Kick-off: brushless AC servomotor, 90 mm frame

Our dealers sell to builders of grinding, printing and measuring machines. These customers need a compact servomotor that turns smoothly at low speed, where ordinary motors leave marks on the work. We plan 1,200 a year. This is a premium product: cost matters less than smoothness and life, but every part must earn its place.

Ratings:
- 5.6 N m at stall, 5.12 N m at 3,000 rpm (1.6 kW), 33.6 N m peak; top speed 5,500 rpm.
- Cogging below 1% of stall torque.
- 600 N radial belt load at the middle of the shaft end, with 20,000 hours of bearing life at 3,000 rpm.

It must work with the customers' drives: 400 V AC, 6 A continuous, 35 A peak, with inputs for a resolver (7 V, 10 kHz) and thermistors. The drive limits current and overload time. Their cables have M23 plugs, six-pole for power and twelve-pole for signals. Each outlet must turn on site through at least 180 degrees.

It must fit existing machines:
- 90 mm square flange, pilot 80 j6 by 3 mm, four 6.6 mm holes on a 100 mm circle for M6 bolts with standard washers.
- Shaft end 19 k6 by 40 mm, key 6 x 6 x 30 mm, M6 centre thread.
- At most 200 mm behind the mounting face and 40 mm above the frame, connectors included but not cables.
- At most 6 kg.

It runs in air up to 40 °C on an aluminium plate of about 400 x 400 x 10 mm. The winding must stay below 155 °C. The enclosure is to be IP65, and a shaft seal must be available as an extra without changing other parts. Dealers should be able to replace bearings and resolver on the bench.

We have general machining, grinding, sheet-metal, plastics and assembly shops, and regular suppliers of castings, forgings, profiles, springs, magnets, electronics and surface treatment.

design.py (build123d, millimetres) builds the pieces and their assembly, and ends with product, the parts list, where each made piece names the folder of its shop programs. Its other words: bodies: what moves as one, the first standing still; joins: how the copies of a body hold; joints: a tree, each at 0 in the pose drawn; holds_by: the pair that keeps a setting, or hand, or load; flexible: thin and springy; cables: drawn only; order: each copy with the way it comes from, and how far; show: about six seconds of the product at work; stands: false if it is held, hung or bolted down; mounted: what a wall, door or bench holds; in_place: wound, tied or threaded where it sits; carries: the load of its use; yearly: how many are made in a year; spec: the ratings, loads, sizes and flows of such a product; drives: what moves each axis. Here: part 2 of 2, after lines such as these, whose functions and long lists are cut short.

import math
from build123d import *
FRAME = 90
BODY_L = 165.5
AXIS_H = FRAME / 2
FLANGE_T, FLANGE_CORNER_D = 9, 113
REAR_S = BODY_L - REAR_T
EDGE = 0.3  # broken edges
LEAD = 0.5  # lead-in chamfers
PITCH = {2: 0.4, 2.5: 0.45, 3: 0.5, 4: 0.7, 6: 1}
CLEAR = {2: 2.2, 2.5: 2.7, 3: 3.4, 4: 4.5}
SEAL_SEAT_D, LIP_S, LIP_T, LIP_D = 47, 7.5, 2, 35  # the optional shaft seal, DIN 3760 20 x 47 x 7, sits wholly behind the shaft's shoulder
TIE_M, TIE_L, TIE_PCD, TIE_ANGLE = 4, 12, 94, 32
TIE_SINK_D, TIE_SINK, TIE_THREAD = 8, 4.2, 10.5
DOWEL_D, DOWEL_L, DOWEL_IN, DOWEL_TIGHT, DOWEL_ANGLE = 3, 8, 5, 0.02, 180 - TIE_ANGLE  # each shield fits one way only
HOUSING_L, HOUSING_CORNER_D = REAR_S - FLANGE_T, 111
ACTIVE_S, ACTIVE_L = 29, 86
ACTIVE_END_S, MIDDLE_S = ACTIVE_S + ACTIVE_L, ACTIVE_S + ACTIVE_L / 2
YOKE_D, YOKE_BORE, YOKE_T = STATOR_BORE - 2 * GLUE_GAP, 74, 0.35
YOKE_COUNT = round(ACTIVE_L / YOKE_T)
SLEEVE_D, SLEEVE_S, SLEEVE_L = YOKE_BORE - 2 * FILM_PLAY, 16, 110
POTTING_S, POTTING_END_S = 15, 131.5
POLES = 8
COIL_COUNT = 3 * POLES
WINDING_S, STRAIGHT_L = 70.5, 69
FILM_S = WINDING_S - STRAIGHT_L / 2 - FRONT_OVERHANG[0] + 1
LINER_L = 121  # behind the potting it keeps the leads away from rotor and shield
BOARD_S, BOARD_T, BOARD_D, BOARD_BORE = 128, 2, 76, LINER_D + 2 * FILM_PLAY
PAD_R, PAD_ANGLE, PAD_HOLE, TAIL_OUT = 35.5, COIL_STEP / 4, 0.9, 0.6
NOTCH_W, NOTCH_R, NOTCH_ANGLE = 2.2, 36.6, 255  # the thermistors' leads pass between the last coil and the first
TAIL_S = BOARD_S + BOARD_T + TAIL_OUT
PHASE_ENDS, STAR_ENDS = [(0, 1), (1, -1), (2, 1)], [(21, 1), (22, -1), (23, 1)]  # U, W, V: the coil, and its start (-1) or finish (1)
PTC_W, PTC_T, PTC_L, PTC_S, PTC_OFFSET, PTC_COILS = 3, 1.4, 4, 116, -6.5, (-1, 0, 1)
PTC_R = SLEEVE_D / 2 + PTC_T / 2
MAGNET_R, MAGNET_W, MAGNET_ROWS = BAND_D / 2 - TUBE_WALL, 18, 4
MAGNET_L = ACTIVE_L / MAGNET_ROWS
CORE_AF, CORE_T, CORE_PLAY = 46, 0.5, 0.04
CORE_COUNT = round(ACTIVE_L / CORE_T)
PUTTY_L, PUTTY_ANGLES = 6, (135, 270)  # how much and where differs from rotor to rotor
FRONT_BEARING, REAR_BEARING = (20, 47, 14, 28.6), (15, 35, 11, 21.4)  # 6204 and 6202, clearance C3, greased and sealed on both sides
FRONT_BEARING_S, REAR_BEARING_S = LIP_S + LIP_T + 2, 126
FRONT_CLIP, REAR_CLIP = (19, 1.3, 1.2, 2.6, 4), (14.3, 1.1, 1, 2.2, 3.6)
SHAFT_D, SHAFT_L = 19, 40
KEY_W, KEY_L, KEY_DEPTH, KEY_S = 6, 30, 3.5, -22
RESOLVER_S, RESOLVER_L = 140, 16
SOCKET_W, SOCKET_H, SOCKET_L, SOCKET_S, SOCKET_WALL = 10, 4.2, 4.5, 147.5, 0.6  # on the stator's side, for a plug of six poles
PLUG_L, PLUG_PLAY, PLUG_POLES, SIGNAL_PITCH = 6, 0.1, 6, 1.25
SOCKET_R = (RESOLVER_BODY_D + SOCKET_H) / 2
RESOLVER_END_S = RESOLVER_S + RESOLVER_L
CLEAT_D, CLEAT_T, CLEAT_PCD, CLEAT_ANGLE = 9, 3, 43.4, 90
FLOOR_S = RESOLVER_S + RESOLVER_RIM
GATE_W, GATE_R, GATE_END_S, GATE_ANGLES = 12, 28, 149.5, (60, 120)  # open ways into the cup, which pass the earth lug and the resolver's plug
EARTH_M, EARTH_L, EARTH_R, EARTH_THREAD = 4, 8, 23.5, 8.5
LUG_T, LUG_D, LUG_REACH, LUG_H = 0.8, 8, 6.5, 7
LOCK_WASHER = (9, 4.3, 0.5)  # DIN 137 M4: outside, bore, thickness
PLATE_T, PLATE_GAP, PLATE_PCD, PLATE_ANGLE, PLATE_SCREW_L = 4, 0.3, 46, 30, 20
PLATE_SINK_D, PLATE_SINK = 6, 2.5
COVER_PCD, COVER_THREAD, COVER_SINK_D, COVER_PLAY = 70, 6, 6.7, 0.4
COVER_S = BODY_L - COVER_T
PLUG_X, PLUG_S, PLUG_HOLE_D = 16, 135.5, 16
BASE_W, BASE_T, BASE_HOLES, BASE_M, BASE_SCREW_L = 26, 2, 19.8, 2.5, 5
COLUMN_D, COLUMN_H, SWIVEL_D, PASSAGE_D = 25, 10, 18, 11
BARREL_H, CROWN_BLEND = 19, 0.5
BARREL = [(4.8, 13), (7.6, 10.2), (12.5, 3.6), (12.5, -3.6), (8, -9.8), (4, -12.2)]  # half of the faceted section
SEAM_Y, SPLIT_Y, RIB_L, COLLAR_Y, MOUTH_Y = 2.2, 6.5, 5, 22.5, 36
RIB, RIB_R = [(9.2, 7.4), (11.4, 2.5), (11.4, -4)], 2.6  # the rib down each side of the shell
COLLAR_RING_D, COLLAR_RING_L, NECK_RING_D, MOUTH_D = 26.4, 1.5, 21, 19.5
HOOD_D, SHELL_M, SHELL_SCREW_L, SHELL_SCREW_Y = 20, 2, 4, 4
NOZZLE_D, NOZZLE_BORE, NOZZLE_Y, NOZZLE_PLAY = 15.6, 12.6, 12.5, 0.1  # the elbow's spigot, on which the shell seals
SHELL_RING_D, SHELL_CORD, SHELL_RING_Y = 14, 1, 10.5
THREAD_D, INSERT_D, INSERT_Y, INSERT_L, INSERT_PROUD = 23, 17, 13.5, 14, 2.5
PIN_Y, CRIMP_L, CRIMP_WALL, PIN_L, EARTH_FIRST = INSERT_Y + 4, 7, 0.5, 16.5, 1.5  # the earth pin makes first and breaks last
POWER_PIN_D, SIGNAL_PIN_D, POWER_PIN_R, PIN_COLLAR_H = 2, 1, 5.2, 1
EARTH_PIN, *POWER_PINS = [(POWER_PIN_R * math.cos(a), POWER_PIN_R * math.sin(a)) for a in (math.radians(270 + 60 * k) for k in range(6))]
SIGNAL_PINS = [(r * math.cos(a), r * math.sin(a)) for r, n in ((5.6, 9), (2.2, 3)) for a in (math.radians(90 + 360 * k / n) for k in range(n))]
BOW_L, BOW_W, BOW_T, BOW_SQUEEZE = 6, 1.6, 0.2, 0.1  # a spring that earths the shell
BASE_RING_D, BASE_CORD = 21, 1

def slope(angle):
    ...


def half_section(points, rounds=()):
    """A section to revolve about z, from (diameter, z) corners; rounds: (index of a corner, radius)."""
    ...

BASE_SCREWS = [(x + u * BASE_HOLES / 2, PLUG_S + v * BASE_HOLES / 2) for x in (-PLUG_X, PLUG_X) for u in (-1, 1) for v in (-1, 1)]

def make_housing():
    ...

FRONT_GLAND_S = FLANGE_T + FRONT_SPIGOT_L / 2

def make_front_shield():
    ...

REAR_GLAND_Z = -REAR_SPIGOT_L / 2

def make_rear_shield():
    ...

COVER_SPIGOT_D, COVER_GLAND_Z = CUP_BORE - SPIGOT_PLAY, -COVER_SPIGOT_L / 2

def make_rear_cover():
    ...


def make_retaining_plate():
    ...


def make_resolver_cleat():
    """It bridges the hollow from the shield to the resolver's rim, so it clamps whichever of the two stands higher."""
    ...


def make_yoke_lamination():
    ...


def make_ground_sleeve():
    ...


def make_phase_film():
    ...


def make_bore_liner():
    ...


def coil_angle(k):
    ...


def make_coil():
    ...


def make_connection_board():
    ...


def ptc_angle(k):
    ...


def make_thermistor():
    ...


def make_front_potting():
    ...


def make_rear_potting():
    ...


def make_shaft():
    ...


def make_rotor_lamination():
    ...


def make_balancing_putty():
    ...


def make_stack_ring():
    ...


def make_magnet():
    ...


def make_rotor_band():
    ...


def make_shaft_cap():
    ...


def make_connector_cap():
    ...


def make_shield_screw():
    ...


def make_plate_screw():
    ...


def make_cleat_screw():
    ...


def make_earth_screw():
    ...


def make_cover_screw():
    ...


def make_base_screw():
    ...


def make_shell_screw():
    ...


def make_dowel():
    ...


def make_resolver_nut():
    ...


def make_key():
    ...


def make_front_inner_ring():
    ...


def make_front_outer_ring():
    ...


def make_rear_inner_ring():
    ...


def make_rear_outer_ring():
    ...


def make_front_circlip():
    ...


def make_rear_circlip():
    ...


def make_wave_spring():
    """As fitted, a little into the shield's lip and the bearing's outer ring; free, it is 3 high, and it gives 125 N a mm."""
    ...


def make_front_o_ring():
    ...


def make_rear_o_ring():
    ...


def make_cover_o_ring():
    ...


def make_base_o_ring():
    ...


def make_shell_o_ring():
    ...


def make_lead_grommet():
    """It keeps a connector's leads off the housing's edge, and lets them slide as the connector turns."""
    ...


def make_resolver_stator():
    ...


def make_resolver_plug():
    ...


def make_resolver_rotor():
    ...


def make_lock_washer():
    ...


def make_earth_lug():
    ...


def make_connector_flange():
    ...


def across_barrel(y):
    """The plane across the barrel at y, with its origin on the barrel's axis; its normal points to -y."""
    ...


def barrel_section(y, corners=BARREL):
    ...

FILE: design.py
def shell_nose():
    """The shell's hood and tongue, which reach into the elbow."""
    with BuildPart() as nose:
        with BuildSketch(across_barrel(SPLIT_Y)):
            Circle(HOOD_D / 2)
            Rectangle(HOOD_D, HOOD_D, align=(Align.CENTER, Align.MAX), mode=Mode.SUBTRACT)
        extrude(amount=SPLIT_Y - 1)
        extrude(barrel_section(SPLIT_Y, [*BARREL[:2], (BARREL[1][0], 0)]), amount=SPLIT_Y - SEAM_Y, dir=(0, -1, 0))
    return nose.part


def shell_screw_places():
    """On the two sloping facets, with z pointing out."""
    (x0, z0), (x1, z1) = BARREL[1:3]
    return [Location(Plane((side * (x0 + x1) / 2, SHELL_SCREW_Y, BARREL_H + (z0 + z1) / 2), z_dir=(side * (z0 - z1), 0, x1 - x0))) for side in (-1, 1)]


def round_barrel(points):
    """A solid about the barrel's axis, from (diameter, y) corners."""
    with BuildPart() as solid:
        revolve(Location((0, 0, BARREL_H), (-90, 0, 0)) * half_section(points), Axis((0, 0, BARREL_H), (0, 1, 0)))
    return solid.part


def make_connector_elbow():
    upright = [*BARREL[:3], (COLUMN_D / 2, COLUMN_H - BARREL_H)]
    root, near, far = NOZZLE_D + NOZZLE_PLAY - 1.6 * SHELL_CORD, SHELL_RING_Y - 0.7 * SHELL_CORD, SHELL_RING_Y + 0.7 * SHELL_CORD
    with BuildPart() as elbow:
        extrude(barrel_section(SPLIT_Y, upright), amount=COLUMN_D, dir=(0, -1, 0))
        with BuildSketch():
            Circle(COLUMN_D / 2 + 0.1)
            Rectangle(COLUMN_D + 1, SPLIT_Y, align=(Align.CENTER, Align.MIN))
        extrude(amount=2 * BARREL_H, mode=Mode.INTERSECT)
        fillet([edge for edge in elbow.edges() if edge.center().Y < SPLIT_Y - 1 and edge.center().Z > BARREL_H + BARREL[1][1] + EDGE], CROWN_BLEND)
        # The spigot's rolled lip keeps it in the flange
        spigot = SWIVEL_D - 0.1
        revolve(half_section([(0, 0.4), (spigot + 1.5, 0.4), (spigot + 1.5, 1.45), (spigot, 1.45), (spigot, COLUMN_H), (0, COLUMN_H)]), Axis.Z)
        add(shell_nose(), mode=Mode.SUBTRACT)
        add(round_barrel([
            (0, 0), (NOZZLE_D, 0), (NOZZLE_D, near), (root, near), (root, far), (NOZZLE_D, far), (NOZZLE_D, NOZZLE_Y - LEAD), (NOZZLE_D - 2 * LEAD, NOZZLE_Y), (0, NOZZLE_Y)]))
        Cylinder(PASSAGE_D / 2, BARREL_H + 2, align=(Align.CENTER, Align.CENTER, Align.MIN), mode=Mode.SUBTRACT)
        with BuildSketch(across_barrel(NOZZLE_Y)):
            Circle(NOZZLE_BORE / 2)
        extrude(amount=NOZZLE_Y + 4, mode=Mode.SUBTRACT)
        with Locations((0, SEAM_Y, BARREL_H + BARREL[0][1])):
            Box(COLUMN_D, 0.6, 0.8, mode=Mode.SUBTRACT)
        with Locations(*shell_screw_places()):
            Cylinder(CLEAR[SHELL_M] / 2, 2 * SHELL_SCREW_L, mode=Mode.SUBTRACT)
    return elbow.part


def make_connector_shell():
    with BuildPart() as rib:
        with BuildSketch(across_barrel(SPLIT_Y + RIB_L)):
            with Locations(*RIB):
                Circle(RIB_R)
            make_hull()
        extrude(amount=RIB_L)
        fillet(rib.edges().group_by(Axis.Y)[-1], 1.2)
    with BuildPart() as shell:
        collar = COLLAR_Y - COLLAR_RING_L
        extrude(barrel_section(collar), amount=collar - SPLIT_Y, dir=(0, -1, 0))
        add(rib.part)
        add(mirror(rib.part, Plane.YZ, mode=Mode.PRIVATE))
        add(shell_nose())
        ends = [
            (COLLAR_RING_D, collar), (COLLAR_RING_D, COLLAR_Y), (NECK_RING_D, COLLAR_Y), (NECK_RING_D, COLLAR_Y + 3),
            (THREAD_D, COLLAR_Y + 4), (THREAD_D, MOUTH_Y - 0.7), (THREAD_D - 1.4, MOUTH_Y)]
        add(round_barrel([(0, collar), *ends, (0, MOUTH_Y)]))
        seat, step = NOZZLE_D + NOZZLE_PLAY, INSERT_Y + INSERT_L - INSERT_PROUD
        bore = [(seat + LEAD, 0), (seat + LEAD, SPLIT_Y), (seat, SPLIT_Y + 1), (seat, INSERT_Y), (INSERT_D, INSERT_Y), (INSERT_D, step), (MOUTH_D, step + 1), (MOUTH_D, MOUTH_Y)]
        add(round_barrel([(0, 0), *bore, (0, MOUTH_Y)]), mode=Mode.SUBTRACT)
        Cylinder(COLUMN_D / 2 + 0.2, COLUMN_H + 0.2, align=(Align.CENTER, Align.CENTER, Align.MIN), mode=Mode.SUBTRACT)
        with Locations(*shell_screw_places()):
            Cylinder(SHELL_M / 2, 2 * SHELL_SCREW_L + 2, mode=Mode.SUBTRACT)
    return shell.part


def insert(pins, pin_d):
    face = INSERT_Y + INSERT_L
    with BuildPart() as carrier:
        with BuildSketch(across_barrel(face)):
            Circle(INSERT_D / 2)
        extrude(amount=INSERT_L)
        with Locations(across_barrel(face + PIN_COLLAR_H)):
            with Locations(*pins):
                Cylinder(0.9 * pin_d, PIN_COLLAR_H, align=(Align.CENTER, Align.CENTER, Align.MIN))
        with Locations(across_barrel(INSERT_Y)):
            with Locations(*pins):
                CounterBoreHole(pin_d / 2, pin_d / 2 + CRIMP_WALL, PIN_Y + CRIMP_L - INSERT_Y)
        # The key that codes the plug
        with Locations((0, face, BARREL_H + INSERT_D / 2 - 0.2)):
            Box(2, 6, 1, align=(Align.CENTER, Align.MIN, Align.MAX))
    return carrier.part


def contact(pin_d, length):
    barrel = pin_d + 2 * CRIMP_WALL
    with BuildPart() as pin:
        revolve(half_section([(0, 0), (barrel, 0), (barrel, CRIMP_L), (pin_d, CRIMP_L), (pin_d, length), (0, length)], [(4, 0.4 * pin_d)]), Axis.Z)
    return pin.part


def make_power_insert():
    with BuildPart() as carrier:
        add(insert([EARTH_PIN, *POWER_PINS], POWER_PIN_D))
        # A window from the earth pin to the shell
        with Locations((0, PIN_Y + CRIMP_L / 2, BARREL_H - POWER_PIN_R)):
            Box(BOW_W + 0.1, BOW_L + 0.4, INSERT_D / 2, align=(Align.CENTER, Align.CENTER, Align.MAX), mode=Mode.SUBTRACT)
    return carrier.part


def make_signal_insert():
    return insert(SIGNAL_PINS, SIGNAL_PIN_D)


def make_power_pin():
    return contact(POWER_PIN_D, PIN_L)


def make_earth_pin():
    return contact(POWER_PIN_D, PIN_L + EARTH_FIRST)


def make_signal_pin():
    return contact(SIGNAL_PIN_D, PIN_L)


def make_earth_spring():
    """A bow with its feet on the earth pin and its crown on the shell, drawn a little into both."""
    feet, crown = BARREL_H - POWER_PIN_R - POWER_PIN_D / 2 - CRIMP_WALL + BOW_SQUEEZE, BARREL_H - INSERT_D / 2 - BOW_SQUEEZE
    middle = PIN_Y + CRIMP_L / 2
    with BuildPart() as spring:
        with BuildSketch(Plane.YZ):
            with BuildLine():
                ThreePointArc((middle - BOW_L / 2, feet - BOW_T / 2), (middle, crown + BOW_T / 2), (middle + BOW_L / 2, feet - BOW_T / 2))
            trace(line_width=BOW_T)
        extrude(amount=BOW_W / 2, both=True)
    return spring.part


# ---------------------------------------------------------------- assembly

def on_axis(s, angle=0.0, r=0.0):
    """A place at station s, turned by angle about the motor's axis and r off it."""
    return Location(Plane((0, s, AXIS_H), x_dir=(-1, 0, 0), z_dir=(0, 1, 0))) * Rot(0, 0, angle) * Pos(r, 0, 0)


def spot(r, angle, s):
    return on_axis(s, angle, r).position


POWER, SIGNAL = Location((-PLUG_X, PLUG_S, FRAME)), Location((PLUG_X, PLUG_S, FRAME))
PLUGS = (POWER, SIGNAL)
REARWARD, FORWARD = Rot(-90, 0, 0), Rot(180, 0, 0)

if __name__ == "__main__":
    yoke_lamination, rotor_lamination, coil, magnet = make_yoke_lamination(), make_rotor_lamination(), make_coil(), make_magnet()
    shield_screw, plate_screw, cleat_screw, cover_screw = make_shield_screw(), make_plate_screw(), make_cleat_screw(), make_cover_screw()
    base_screw, shell_screw, cleat, base_o_ring = make_base_screw(), make_shell_screw(), make_resolver_cleat(), make_base_o_ring()
    flange, elbow, shell, connector_cap = make_connector_flange(), make_connector_elbow(), make_connector_shell(), make_connector_cap()
    power_pin, signal_pin, grommet, shell_o_ring = make_power_pin(), make_signal_pin(), make_lead_grommet(), make_shell_o_ring()
    dowel, thermistor, putty = make_dowel(), make_thermistor(), make_balancing_putty()
    assembly = Compound(children=[
        on_axis(FLANGE_T) * make_housing(),  # Housing-1
        on_axis(0) * make_front_shield(),  # Front shield-1
        on_axis(REAR_S) * make_rear_shield(),  # Rear shield-1
        on_axis(COVER_S) * make_rear_cover(),  # Rear cover-1
        *[on_axis(TIE_SINK, TIE_ANGLE + 90 * k, TIE_PCD / 2) * FORWARD * shield_screw for k in range(4)],  # Shield screw
        *[on_axis(BODY_L - TIE_SINK, TIE_ANGLE + 90 * k, TIE_PCD / 2) * shield_screw for k in range(4)],  # Shield screw
        *[on_axis(BODY_L, 45 + 90 * k, COVER_PCD / 2) * cover_screw for k in range(4)],  # Cover screw
        *[on_axis(s, DOWEL_ANGLE, TIE_PCD / 2) * dowel for s in (FLANGE_T + DOWEL_IN - DOWEL_L, REAR_S - DOWEL_IN)],  # Dowel
        on_axis(FRONT_GLAND_S) * make_front_o_ring(),  # Front O-ring-1
        on_axis(REAR_S + REAR_GLAND_Z) * make_rear_o_ring(),  # Rear O-ring-1
        on_axis(COVER_S + COVER_GLAND_Z) * make_cover_o_ring(),  # Cover O-ring-1
        *[on_axis(ACTIVE_END_S - (k + 1) * YOKE_T) * yoke_lamination for k in range(YOKE_COUNT)],  # Yoke lamination
        on_axis(SLEEVE_S) * make_ground_sleeve(),  # Ground sleeve-1
        *[on_axis(WINDING_S, coil_angle(k)) * coil for k in range(COIL_COUNT)],  # Coil
        on_axis(FILM_S) * make_phase_film(),  # Phase film-1
        on_axis(POTTING_S) * make_bore_liner(),  # Bore liner-1
        on_axis(BOARD_S) * make_connection_board(),  # Connection board-1
        *[on_axis(PTC_S, ptc_angle(k)) * thermistor for k in PTC_COILS],  # Thermistor
        on_axis(0) * make_front_potting(),  # Front potting-1
        on_axis(0) * make_rear_potting(),  # Rear potting-1
        on_axis(0) * make_shaft(),  # Shaft-1
        *[on_axis(ACTIVE_S + k * CORE_T) * rotor_lamination for k in range(CORE_COUNT)],  # Rotor lamination
        on_axis(ACTIVE_END_S) * make_stack_ring(),  # Stack ring-1
        *[on_axis(ACTIVE_S + row * MAGNET_L, 360 * k / POLES) * magnet for row in range(MAGNET_ROWS) for k in range(POLES)],  # Magnet
        on_axis(ACTIVE_S) * make_rotor_band(),  # Rotor band-1
        *[on_axis(s, angle) * putty for s, angle in zip((ACTIVE_S, ACTIVE_END_S - PUTTY_L), PUTTY_ANGLES)],  # Balancing putty
        on_axis(KEY_S) * Pos(0, SHAFT_D / 2 - KEY_DEPTH, 0) * make_key(),  # Key-1
        on_axis(0) * make_shaft_cap(),  # Shaft cap-1
        on_axis(FRONT_BEARING_S) * make_front_inner_ring(),  # Front inner ring-1
        on_axis(FRONT_BEARING_S) * make_front_outer_ring(),  # Front outer ring-1
        on_axis(FRONT_BEARING_S - FRONT_CLIP[2], -90) * make_front_circlip(),  # Front circlip-1
        on_axis(LIP_S + LIP_T) * make_wave_spring(),  # Wave spring-1
        on_axis(REAR_BEARING_S) * make_rear_inner_ring(),  # Rear inner ring-1
        on_axis(REAR_BEARING_S) * make_rear_outer_ring(),  # Rear outer ring-1
        on_axis(REAR_BEARING_S + REAR_BEARING[2], 90) * make_rear_circlip(),  # Rear circlip-1
        on_axis(REAR_BEARING_S - PLATE_T) * make_retaining_plate(),  # Retaining plate-1
        *[on_axis(FLOOR_S - PLATE_SINK, PLATE_ANGLE + 120 * k, PLATE_PCD / 2) * plate_screw for k in range(3)],  # Plate screw
        on_axis(RESOLVER_S, GATE_ANGLES[1]) * make_resolver_stator(),  # Resolver stator-1
        on_axis(SOCKET_S + SOCKET_WALL, GATE_ANGLES[1]) * make_resolver_plug(),  # Resolver plug-1
        on_axis(RESOLVER_S) * make_resolver_rotor(),  # Resolver rotor-1
        on_axis(RESOLVER_END_S) * make_resolver_nut(),  # Resolver nut-1
        *[on_axis(FLOOR_S, CLEAT_ANGLE + 120 * k, CLEAT_PCD / 2) * cleat for k in range(3)],  # Resolver cleat
        *[on_axis(FLOOR_S + CLEAT_T, CLEAT_ANGLE + 120 * k, CLEAT_PCD / 2) * cleat_screw for k in range(3)],  # Cleat screw
        on_axis(FLOOR_S, 0, EARTH_R) * make_earth_lug(),  # Earth lug-1
        on_axis(FLOOR_S + LUG_T, 0, EARTH_R) * make_lock_washer(),  # Lock washer-1
        on_axis(FLOOR_S + LUG_T + LOCK_WASHER[2], 0, EARTH_R) * make_earth_screw(),  # Earth screw-1
        *[plug * Pos(0, 0, 0.4 * BASE_CORD) * base_o_ring for plug in PLUGS],  # Base O-ring
        *[plug * Pos(0, 0, -EDGE) * grommet for plug in PLUGS],  # Lead grommet
        *[plug * flange for plug in PLUGS],  # Connector flange
        *[plug * elbow for plug in PLUGS],  # Connector elbow
        *[plug * shell for plug in PLUGS],  # Connector shell
        *[plug * Pos(0, SHELL_RING_Y, BARREL_H) * REARWARD * shell_o_ring for plug in PLUGS],  # Shell O-ring
        *[Location((x, s, FRAME + BASE_T)) * base_screw for x, s in BASE_SCREWS],  # Base screw
        *[plug * place * shell_screw for plug in PLUGS for place in shell_screw_places()],  # Shell screw
        POWER * make_power_insert(),  # Power insert-1
        SIGNAL * make_signal_insert(),  # Signal insert-1
        *[POWER * Pos(x, PIN_Y, BARREL_H + z) * REARWARD * power_pin for x, z in POWER_PINS],  # Power pin
        POWER * Pos(EARTH_PIN[0], PIN_Y, BARREL_H + EARTH_PIN[1]) * REARWARD * make_earth_pin(),  # Earth pin-1
        POWER * make_earth_spring(),  # Earth spring-1
        *[SIGNAL * Pos(x, PIN_Y, BARREL_H + z) * REARWARD * signal_pin for x, z in SIGNAL_PINS],  # Signal pin
        *[plug * Pos(0, COLLAR_Y, BARREL_H) * REARWARD * connector_cap for plug in PLUGS],  # Connector cap
    ])


def copies(piece, first, last=None):
    return [f"{piece}-{k}" for k in (range(first, last + 1) if last else range(1, first + 1))]


def made(folder, material, finish):
    return {"folder": folder, "material": material, "finish": finish}


def bought(name, material, finish, grams, **more):
    return {"bought": name, "material": material, "finish": finish, "grams": grams, **more}


# Leads: diameter and bend radius. The long ones lie round the stator's rear face, between liner and housing;
# drawn straight across the open housing, they give 15 or more of slack for loading the pins and closing the shells.
POWER_LEAD, SIGNAL_LEAD = (1.5, 4.8), (0.9, 3)
POWER_PITCH, RUN_STEP = 1.7, 12
POWER_RUN_S, SIGNAL_RUN_S = TAIL_S + POWER_LEAD[1], POTTING_END_S + SIGNAL_LEAD[1]
REAR_ROW, FAN = 2.3, 1.2  # the leads for the rear shield pass the grommets behind the others, the resolver's a little spread


def lead(size, colour, corners, elbow=None):
    """A lead along corners, bent to its radius at each; with elbow, its last bend and its end turn with that connector."""
    (d, radius), corners = size, [Vector(corner) for corner in corners]
    ways = [(b - a).normalized() for a, b in zip(corners, corners[1:])]
    through = [["frame", corners[0], ways[0]]]
    for corner, way_in, way_out in zip(corners[1:], ways, ways[1:]):
        body, reach = elbow if elbow and corner is corners[-2] else "frame", radius * slope(way_in.get_angle(way_out) / 2)
        through += [[body, corner - way_in * reach, way_in], [body, corner + way_out * reach, way_out]]
    through.append([elbow or "frame", corners[-1], ways[-1]])
    through = [a for a, b in zip(through, through[1:]) if (a[1] - b[1]).length > 0.8] + through[-1:]
    return {"d": d, "finish": f"{colour} plastic", "through": [[body, list(at), list(way)] for body, at, way in through]}


def to_pin(plug, pin, x, y):
    """Corners of a lead that leaves the grommet at (x, y), rises through the connector's neck and bends to a pin."""
    return [(plug * Pos(point)).position for point in ((x, y, 1.5), (pin[0], y, BARREL_H + pin[1]), (pin[0], PIN_Y, BARREL_H + pin[1]))]


def below(plug, x, y, depth):
    return (plug * Pos(x, y, -depth)).position


def run(r, start, end, s):
    """Corners round the motor's axis, from after the angle start to the angle end."""
    count = round(abs(end - start) / RUN_STEP)
    return [spot(r, start + (end - start) * k / count, s) for k in range(1, count + 1)]


def phase_lead(end, lane, colour, pin):
    """From its hole in the board, round the power side in one of three lanes, and up."""
    angle, r, x = coil_angle(end[0]), PAD_R + EDGE + lane * POWER_PITCH, -lane * POWER_PITCH
    rise = 360 + math.degrees(math.acos((PLUG_X - x) / r))
    way = [spot(PAD_R, angle, BOARD_S + BOARD_T), spot(r, angle, POWER_RUN_S), *run(r, angle, rise, POWER_RUN_S)]
    return lead(POWER_LEAD, colour, [*way, *to_pin(POWER, POWER_PINS[pin], x, POWER_RUN_S - PLUG_S)], "power elbow")


def earth_lead():
    lug = (on_axis(FLOOR_S, 0, EARTH_R) * Pos(0, LUG_REACH, LUG_H)).position
    gate = [spot(EARTH_R + 2, GATE_ANGLES[0], s) for s in (lug.Y + POWER_LEAD[1], PLUG_S + REAR_ROW)]
    way = [lug, lug + Vector(0, POWER_LEAD[1], 0), *gate, below(POWER, 0, REAR_ROW, 7)]
    return lead(POWER_LEAD, "#7ab529", [*way, *to_pin(POWER, EARTH_PIN, 0, REAR_ROW)], "power elbow")


def resolver_lead(k, colour, pin, y):
    """Out of the plug, in a loop forward through the shield's gate, and up to its pin."""
    x, out_s, loop_r = SIGNAL_PITCH * (k - (PLUG_POLES - 1) / 2), SOCKET_S + SOCKET_WALL + PLUG_L, SOCKET_R + 2 * SIGNAL_LEAD[1] + 1
    way = [
        (on_axis(s, GATE_ANGLES[1], r) * Pos(0, x, 0)).position
        for r, s in ((SOCKET_R, out_s), (SOCKET_R, out_s + SIGNAL_LEAD[1]), (loop_r, out_s + SIGNAL_LEAD[1]), (loop_r, PLUG_S + REAR_ROW))]
    return lead(SIGNAL_LEAD, colour, [*way, below(SIGNAL, FAN * x, REAR_ROW, 7), *to_pin(SIGNAL, SIGNAL_PINS[pin], FAN * x, y)], "signal elbow")


def thermistor_link(k):
    ends = [(on_axis(PTC_S + PTC_L / 2, ptc_angle(k + step), PTC_R) * Pos(0, side * PTC_W / 2, 0)).position for step, side in ((0, 1), (1, -1))]
    return lead(SIGNAL_LEAD, "yellow", ends)


def thermistor_lead(side, pin):
    """From an end of the chain through the board's notch, round the signal side, and up."""
    bead, notch, x = ptc_angle(side), NOTCH_ANGLE + side * math.degrees(SIGNAL_PITCH / 2 / PTC_R), side * SIGNAL_PITCH / 2
    turn_s, run_s = PTC_S + PTC_L + SIGNAL_LEAD[1], SIGNAL_RUN_S + (side > 0) * SIGNAL_PITCH
    rise = 180 - math.degrees(math.acos((PLUG_X + x) / PTC_R))
    way = [
        spot(PTC_R, bead, PTC_S + PTC_L), spot(PTC_R + EDGE, bead, turn_s), spot(PTC_R + EDGE, notch, turn_s), spot(PTC_R, notch, run_s), *run(PTC_R, notch, rise, run_s)]
    return lead(SIGNAL_LEAD, "black", [*way, *to_pin(SIGNAL, SIGNAL_PINS[pin], x, run_s - PLUG_S - SIGNAL_PITCH)], "signal elbow")


def put(names, way, travel):
    return {"put": [names] if isinstance(names, str) else names, "from": way, "travel": travel}


FRONT, REAR, UP = [0, -1, 0], [0, 1, 0], [0, 0, 1]
YOKE, CORE = copies("Yoke lamination", YOKE_COUNT), copies("Rotor lamination", CORE_COUNT)
COILS, MAGNETS = copies("Coil", COIL_COUNT), copies("Magnet", POLES * MAGNET_ROWS)
THERMISTORS, POTTINGS = copies("Thermistor", len(PTC_COILS)), ["Front potting-1", "Rear potting-1"]
PINS = {1: ["Earth pin-1", *copies("Power pin", len(POWER_PINS))], 2: copies("Signal pin", len(SIGNAL_PINS))}
INSERTS = {1: "Power insert-1", 2: "Signal insert-1"}
SWIVEL_IN, SWIVEL_OUT = 4, 210
RESOLVER_CORES = [("red", 3, 0.4), ("black", 4, REAR_ROW), ("yellow", 10, 1), ("blue", 11, 1), ("orange", 5, REAR_ROW), ("white", 6, 0.4)]  # colour, pin, row in the neck


def outward(angle):
    return list(spot(1, angle, 0) - spot(0, 0, 0))


def elbow_copies(k):
    return [f"Connector elbow-{k}", f"Connector shell-{k}", f"Shell O-ring-{k}", f"Connector cap-{k}", *copies("Shell screw", 2 * k - 1, 2 * k), INSERTS[k], *PINS[k]]


def base_screw_step(k):
    """Each screw goes sideways into its niche under the elbow, then down."""
    x, s = BASE_SCREWS[k]
    return {"put": [f"Base screw-{k + 1}"], "path": [[0, 0, BASE_SCREW_L + 0.2], [math.copysign(2, x - math.copysign(PLUG_X, x)), math.copysign(2, s - PLUG_S), 0], [0, 0, 30]]}


RECEPTACLE = "M23 angled receptacle body, rotatable with friction swivel, IP67"
RESOLVER = "frameless resolver size 15, 2 poles, 7 V 10 kHz, bore 12 with flat, socket of 6 poles"
RESIN = "epoxy casting resin, mineral filled, class H, 0.8 W/m K"
SHELL_THREADS = [
    {"male": False, "d": SHELL_M, "pitch": PITCH[SHELL_M], "from": list((place * Pos(0, 0, -2.2)).position), "to": list((place * Pos(0, 0, -4.4)).position)} for place in shell_screw_places()]

product = {
    "name": "Slotless brushless AC servomotor, 90 mm frame",
    "yearly": 1200,
    "pieces": {
        "Housing": made("housing", "aluminium 6063-T6", "black paint"),
        "Front shield": made("front_shield", "aluminium A356", "black paint"),
        "Rear shield": made("rear_shield", "aluminium A356", "black paint"),
        "Rear cover": made("rear_cover", "aluminium 6061-T6", "black paint"),
        "Yoke lamination": made("yoke_lamination", "electrical steel M270-35A", "steel"),
        "Ground sleeve": made("ground_sleeve", "PPSU", "white plastic"),
        "Phase film": {**made("phase_film", "PPSU", "white plastic"), "flexible": True},
        "Coil": {**made("coil", "copper", "copper"), "flexible": True},
        "Bore liner": made("bore_liner", "PPS-GF40", "#a8735a plastic"),
        "Connection board": made("connection_board", "FR4", "green"),
        "Shaft": made("shaft", "steel C45", "steel"),
        "Rotor lamination": made("rotor_lamination", "electrical steel M400-50A", "steel"),
        "Stack ring": made("stack_ring", "steel C45", "steel"),
        "Retaining plate": made("retaining_plate", "aluminium 6061-T6", "aluminium"),
        "Resolver cleat": made("resolver_cleat", "stainless steel 303", "stainless steel"),
        "Shaft cap": made("shaft_cap", "LDPE", "#e6d21e plastic"),
        "Connector cap": made("connector_cap", "LDPE", "#dcdcd8 plastic"),
        "Magnet": bought("NdFeB magnet N48UH, loaf 18 x 21.5 x 8.7, nickel plated", "NdFeB", "nickel", 24),  # north and south outward by turns round the core
        "Rotor band": bought("glass banding tape with epoxy, class H, 20 x 0.2", "glass-epoxy", "#b8a574 plastic", 13),
        "Balancing putty": bought("epoxy balancing putty, class H", "epoxy", "blue plastic", 0.4),
        "Front potting": bought(RESIN, "epoxy", "#8a5a2a plastic", 28),
        "Rear potting": bought(RESIN, "epoxy", "#8a5a2a plastic", 14),
        "Thermistor": bought("bead of a triple PTC thermistor 130 C, DIN 44082, insulated for 4 kV", "ceramic", "blue plastic", 0.1),
        "Front inner ring": {"bought": "BEARING 6204"},
        "Front outer ring": {"bought": "BEARING 6204", "finish": "blackened steel"},
        "Rear inner ring": {"bought": "BEARING 6202"},
        "Rear outer ring": {"bought": "BEARING 6202"},
        "Front circlip": bought("circlip DIN 471 20 x 1.2", "spring steel", "blackened steel", 1.3, flexible=True),
        "Rear circlip": bought("circlip DIN 471 15 x 1", "spring steel", "blackened steel", 0.7, flexible=True),
        "Wave spring": bought("wave spring washer 46.4 x 40 x 0.5 for bearing 6204, 4 waves, 125 N at 2 mm", "spring steel", "blackened steel", 1.7, flexible=True),
        "Key": bought("parallel key DIN 6885 A 6 x 6 x 30", "steel C45", "steel", 8),
        "Resolver stator": bought(RESOLVER, "steel", "steel", 60),
        "Resolver rotor": bought(RESOLVER, "steel", "copper", 22),
        "Resolver plug": bought("keyed crimp plug, 6 poles, pitch 1.25, 125 C", "PA6-GF30 V0", "white plastic", 0.2),
        "Resolver nut": {"bought": "ISO4035 M10x1"},
        "Earth lug": bought("ring terminal M4 for 0.75 mm2, bent up", "copper", "tin", 0.8),
        # The screws and the nut go in with threadlocker; the earth screw goes in dry, on its lock washer
        "Shield screw": {"bought": "ISO4762 M4x12", "finish": "blackened steel"},
        "Plate screw": {"bought": "ISO4762 M3x20"},
        "Cleat screw": {"bought": "ISO4762 M3x8"},
        "Earth screw": {"bought": "ISO4762 M4x8"},
        "Lock washer": {"bought": "DIN137 M4"},
        "Cover screw": {"bought": "ISO10642 M3x8", "finish": "blackened steel"},
        "Base screw": {"bought": "ISO7380 M2.5x5", "finish": "blackened steel"},
        "Shell screw": {"bought": "ISO7045 M2x4", "finish": "stainless steel"},
        "Dowel": {"bought": "ISO2338 3x8"},
        "Front O-ring": {"bought": "ORING 80x1.5", "material": "rubber FKM"},
        "Rear O-ring": {"bought": "ORING 75x1.5", "material": "rubber FKM"},
        "Cover O-ring": {"bought": "ORING 57x1.5", "material": "rubber FKM"},
        "Base O-ring": {"bought": "ORING 21x1", "material": "rubber FKM"},
        "Shell O-ring": {"bought": "ORING 14x1", "material": "rubber FKM"},
        "Lead grommet": bought("cable grommet 16 x 10.5", "silicone", "#b5482a rubber", 0.5),
        "Connector flange": bought(RECEPTACLE, "zinc", "black paint", 16),
        "Connector elbow": bought(RECEPTACLE, "zinc", "black paint", 36),
        "Connector shell": bought("M23 x 1 threaded shell for the angled receptacle", "zinc", "black paint", 38, threads=SHELL_THREADS),
        "Power insert": bought("M23 power insert, 6 poles, 630 V 30 A", "PA6-GF30 V0", "orange plastic", 3),
        "Signal insert": bought("M23 signal insert, 12 poles, 160 V 7 A", "PA6-GF30 V0", "green plastic", 3),
        "Power pin": bought("crimp contact pin 2 mm, 30 A", "brass", "gold", 0.7),
        "Earth pin": bought("leading crimp contact pin 2 mm for protective earth, 30 A", "brass", "gold", 0.8),
        "Earth spring": bought("earth spring of the M23 power insert", "phosphor bronze", "tin", 0.02, flexible=True),
        "Signal pin": bought("crimp contact pin 1 mm, 7 A", "brass", "gold", 0.3),
    },
    "bodies": {
        "frame": ["Housing-1"],
        "rotor": ["Shaft-1", *CORE, "Stack ring-1", *MAGNETS, "Rotor band-1", *copies("Balancing putty", 2), "Key-1", "Shaft cap-1", "Front inner ring-1", "Rear inner ring-1",
                  "Front circlip-1", "Rear circlip-1", "Resolver rotor-1", "Resolver nut-1"],
        "power elbow": [*elbow_copies(1), "Earth spring-1"],
        "signal elbow": elbow_copies(2),
    },
    "joins": [
        *[[a, b, "glue"] for stack in (YOKE, CORE) for a, b in zip(stack, stack[1:])],  # bonding varnish
        *[[piece, "Housing-1", "glue"] for piece in (*YOKE[3:], *POTTINGS)],  # class H epoxy, cured at 150 C, so that the housing shrinks onto it
        # The casting resin bonds the cartridge into one
        *[[piece, "Ground sleeve-1", "glue"] for piece in (*YOKE, *THERMISTORS, *POTTINGS)],
        *[[coil, wall, "glue"] for coil in COILS for wall in ("Ground sleeve-1", "Phase film-1", "Bore liner-1")],
        *[[potting, "Bore liner-1", "glue"] for potting in POTTINGS], ["Connection board-1", "Rear potting-1", "glue"],
        *[[coil, "Connection board-1", "solder"] for coil in COILS],
        *[[dowel, "Housing-1", "press"] for dowel in copies("Dowel", 2)],
        *[[grommet, "Housing-1", "press"] for grommet in copies("Lead grommet", 2)],
        *[[sheet, "Shaft-1", "glue"] for sheet in CORE[2:]],
        ["Stack ring-1", "Shaft-1", "press"],
        *[[magnet, CORE[round((k // POLES + 0.5) * MAGNET_L / CORE_T)], "glue"] for k, magnet in enumerate(MAGNETS)],  # each to all the sheets under it
        *[[magnet, "Rotor band-1", "glue"] for magnet in MAGNETS],
        ["Balancing putty-1", CORE[1], "glue"], ["Balancing putty-2", CORE[-2], "glue"],
        ["Front inner ring-1", "Shaft-1", "press"], ["Rear inner ring-1", "Shaft-1", "press"],
        ["Resolver nut-1", "Shaft-1", "glue"],  # threadlocker
        ["Key-1", "Shaft-1", "press"], ["Shaft cap-1", "Shaft-1", "press"],
        *[[f"Connector cap-{k}", f"Connector shell-{k}", "press"] for k in (1, 2)],
        # Inserts, pins and the resolver's plug latch in with clips of their own
        ["Resolver plug-1", "Resolver stator-1", "press"],
        *[[INSERTS[k], f"Connector shell-{k}", "press"] for k in (1, 2)],
        *[[pin, INSERTS[k], "press"] for k in (1, 2) for pin in PINS[k]],
    ],
    "joints": [
        {"name": "shaft", "type": "hinge", "on": "frame", "moves": "rotor", "at": [0, MIDDLE_S, AXIS_H], "axis": FRONT},
        # Each connector turns until it meets its neighbour, and its own friction sleeve holds it
        {"name": "power swivel", "type": "hinge", "on": "frame", "moves": "power elbow", "at": list(POWER.position), "axis": UP,
         "range": [-SWIVEL_IN, SWIVEL_OUT], "holds_by": ["Connector elbow-1", "Connector flange-1"]},
        {"name": "signal swivel", "type": "hinge", "on": "frame", "moves": "signal elbow", "at": list(SIGNAL.position), "axis": UP,
         "range": [-SWIVEL_OUT, SWIVEL_IN], "holds_by": ["Connector elbow-2", "Connector flange-2"]},
    ],
    "drives": [{"joint": "shaft", "by": ["Coil-1", "Magnet-1"], "rated": 5.12, "peak": 33.6, "speed": 5500 * 6, "brake": False}],
    # Supply: an outside servo drive on 400 V AC, which also holds the fuses, the current limit and the stop circuit; 5.26 A at stall, 31.6 A at peak.
    #   Winding: U, V, W from three power pins (30 A) by 0.75 mm2 PTFE leads to the connection board, which puts each phase's coils in series and makes the star.
    #   Earth: the leading power pin to the lug in the rear shield, and by its spring to the connector's shell; bare joint faces and screws bond the rest.
    #   Two power pins are spare, for a brake.
    #   Resolver: 7 V, 10 kHz, 50 mA from the drive on one pair of signal pins; sine and cosine back on two more; all six end in the resolver's plug.
    #   Thermistors: 2.5 V, 1 mA from the drive's overheat input on a fourth pair, through all three in series.
    #   The phases run round one side of the motor and the signal leads round the other; the potting covers all else that is live.
    "cables": [
        phase_lead(PHASE_ENDS[0], 1, "blue", 4), phase_lead(PHASE_ENDS[1], -1, "#1f8a8a", 0), phase_lead(PHASE_ENDS[2], 0, "red", 2),
        earth_lead(),
        *[resolver_lead(k, *core) for k, core in enumerate(RESOLVER_CORES)],
        thermistor_lead(-1, 1), thermistor_link(-1), thermistor_link(0), thermistor_lead(1, 8),
    ],
    "order": [
        *[put(ring, FRONT, 2) for ring in YOKE], put("Ground sleeve-1", REAR, SLEEVE_L),
        # The liner sits on a mandrel. The coils are lapped round it in a comb, the film is threaded through them, and a split die presses them to size.
        {"group": "winding", "steps": [
            put("Bore liner-1", UP, 80), *[{"put": [coil], "in_place": "wound"} for coil in COILS], {"put": ["Phase film-1"], "in_place": "threaded"}]},
        put("@winding", REAR, LINER_L),
        *[put(bead, outward(ptc_angle(k)), 5) for bead, k in zip(THERMISTORS, PTC_COILS)],
        # The board comes with its three phase leads soldered in. After soldering, the cartridge is potted under vacuum between two end cups that centre mandrel and yoke, and flash-tested at 1.8 kV
        put("Connection board-1", REAR, 10), *[{"put": [potting], "in_place": "poured"} for potting in POTTINGS],

        # The warm housing is lowered over it; a fixture clocks its dowels to the board's notch
        {"group": "housing", "steps": [put("Housing-1", UP, 100), put("Dowel-1", FRONT, 10), put("Dowel-2", REAR, 10)]},
        put("@housing", REAR, HOUSING_L),
        # The connectors are wired while the housing is still open and empty
        put(copies("Lead grommet", 2), UP, 10), put(copies("Base O-ring", 2), UP, 10),
        *[put([f"Connector flange-{k}", f"Connector elbow-{k}"], UP, 40) for k in (1, 2)],
        *[base_screw_step(k) for k in range(len(BASE_SCREWS))],
        put(copies("Shell O-ring", 2), REAR, 10),
        {"group": "power shell", "steps": [
            put(INSERTS[1], UP, 20), put("Earth spring-1", [0, 0, -1], 5), put("Connector shell-1", FRONT, 30), put(PINS[1], FRONT, 40)]},
        {"group": "signal shell", "steps": [put(INSERTS[2], UP, 20), put("Connector shell-2", FRONT, 30), put(PINS[2], FRONT, 40)]},
        put("@power shell", REAR, 13), put("@signal shell", REAR, 13),
        *[put(f"Shell screw-{k + 1}", list(place.z_axis.direction), 6) for k, place in enumerate(2 * shell_screw_places())],
        # The rear bearing is locked in its shield on the bench. Lug and plug are drawn through the shield's gates as it goes on.
        {"group": "rear shield", "steps": [
            put("Rear shield-1", UP, 100), put("Rear O-ring-1", FRONT, 35), put(["Rear inner ring-1", "Rear outer ring-1"], FRONT, 15),
            put("Retaining plate-1", FRONT, 10), put(copies("Plate screw", 3), REAR, 50)]},
        put("@rear shield", REAR, 45), put(copies("Shield screw", 5, 8), REAR, 20),
        {"group": "rotor", "steps": [
            *[put(sheet, REAR, 2) for sheet in CORE], put("Shaft-1", FRONT, 140), put("Stack ring-1", REAR, 60),
            # A comb holds each line of magnets flush with the core until its glue has set
            *[put(magnet, outward(360 * k / POLES), 15) for k, magnet in enumerate(MAGNETS)],
            {"put": ["Rotor band-1"], "in_place": "wound"},
            # Balanced in two planes to G2.5, with a half key
            put("Balancing putty-1", FRONT, 10), put("Balancing putty-2", REAR, 10),
            put(["Front inner ring-1", "Front outer ring-1"], FRONT, 70), put("Front circlip-1", FRONT, 55),
        ]},
        # A fixture guides the rotor in from the front, where no lead lies; a sleeve backs the rear bearing's inner ring through the cup
        put("@rotor", FRONT, 170), put("Rear circlip-1", REAR, 30),
        {"group": "front shield", "steps": [put("Front shield-1", UP, 100), put("Front O-ring-1", REAR, 20), put("Wave spring-1", REAR, 25)]},
        put("@front shield", FRONT, 70),
        put(copies("Shield screw", 4), FRONT, 20),
        put("Earth lug-1", REAR, 25), put("Lock washer-1", REAR, 25), put("Earth screw-1", REAR, 30),
        put(["Resolver stator-1", "Resolver rotor-1"], REAR, 30), put("Resolver nut-1", REAR, 15), put("Resolver plug-1", REAR, 20),
        # Phasing: direct current from U to V and W holds the rotor, and the resolver's stator is turned to zero before its cleats are tightened
        put(copies("Resolver cleat", 3), REAR, 25), put(copies("Cleat screw", 3), REAR, 30),
        {"group": "cover", "steps": [put("Rear cover-1", UP, 90), put("Cover O-ring-1", FRONT, 10)]},
        put("@cover", REAR, 15), put(copies("Cover screw", 4), REAR, 15),
        put("Key-1", UP, 10), put("Shaft cap-1", FRONT, 45), put(copies("Connector cap", 2), REAR, 20),
    ],
    "show": [
        {"move": {"shaft": 90}, "seconds": 0.6}, {"move": {"shaft": -180}, "seconds": 0.8},
        {"move": {"shaft": 1440}, "seconds": 2.4, "steady": True},
        {"move": {"power swivel": 110, "signal swivel": -110}, "seconds": 1.2},
        {"move": {"power swivel": 0, "signal swivel": 0, "shaft": 1080}, "seconds": 1.2},
    ],
    "carries": [{"on": ["Shaft-1"], "newtons": 600}],
    "stands": False,
    "mounted": ["Front shield-1"],
    "spec": {
        "size": [FRAME, None, None],
        "grams": 5100,
        "volts": 400, "watts": 1600,
        "ip": 65,  # of the body; without the optional lip seal only the front bearing closes the shaft's way out
        "mates": [["Front shield-1", "PCD 100"], ["Shaft-1", "M6"]],
        "loads": [{"joint": "shaft", "newton_metres": 33.6}, {"on": "Shaft-1", "newtons": 600, "way": [0, 0, -1], "at": [0, -SHAFT_L / 2, AXIS_H]}],
    },
}
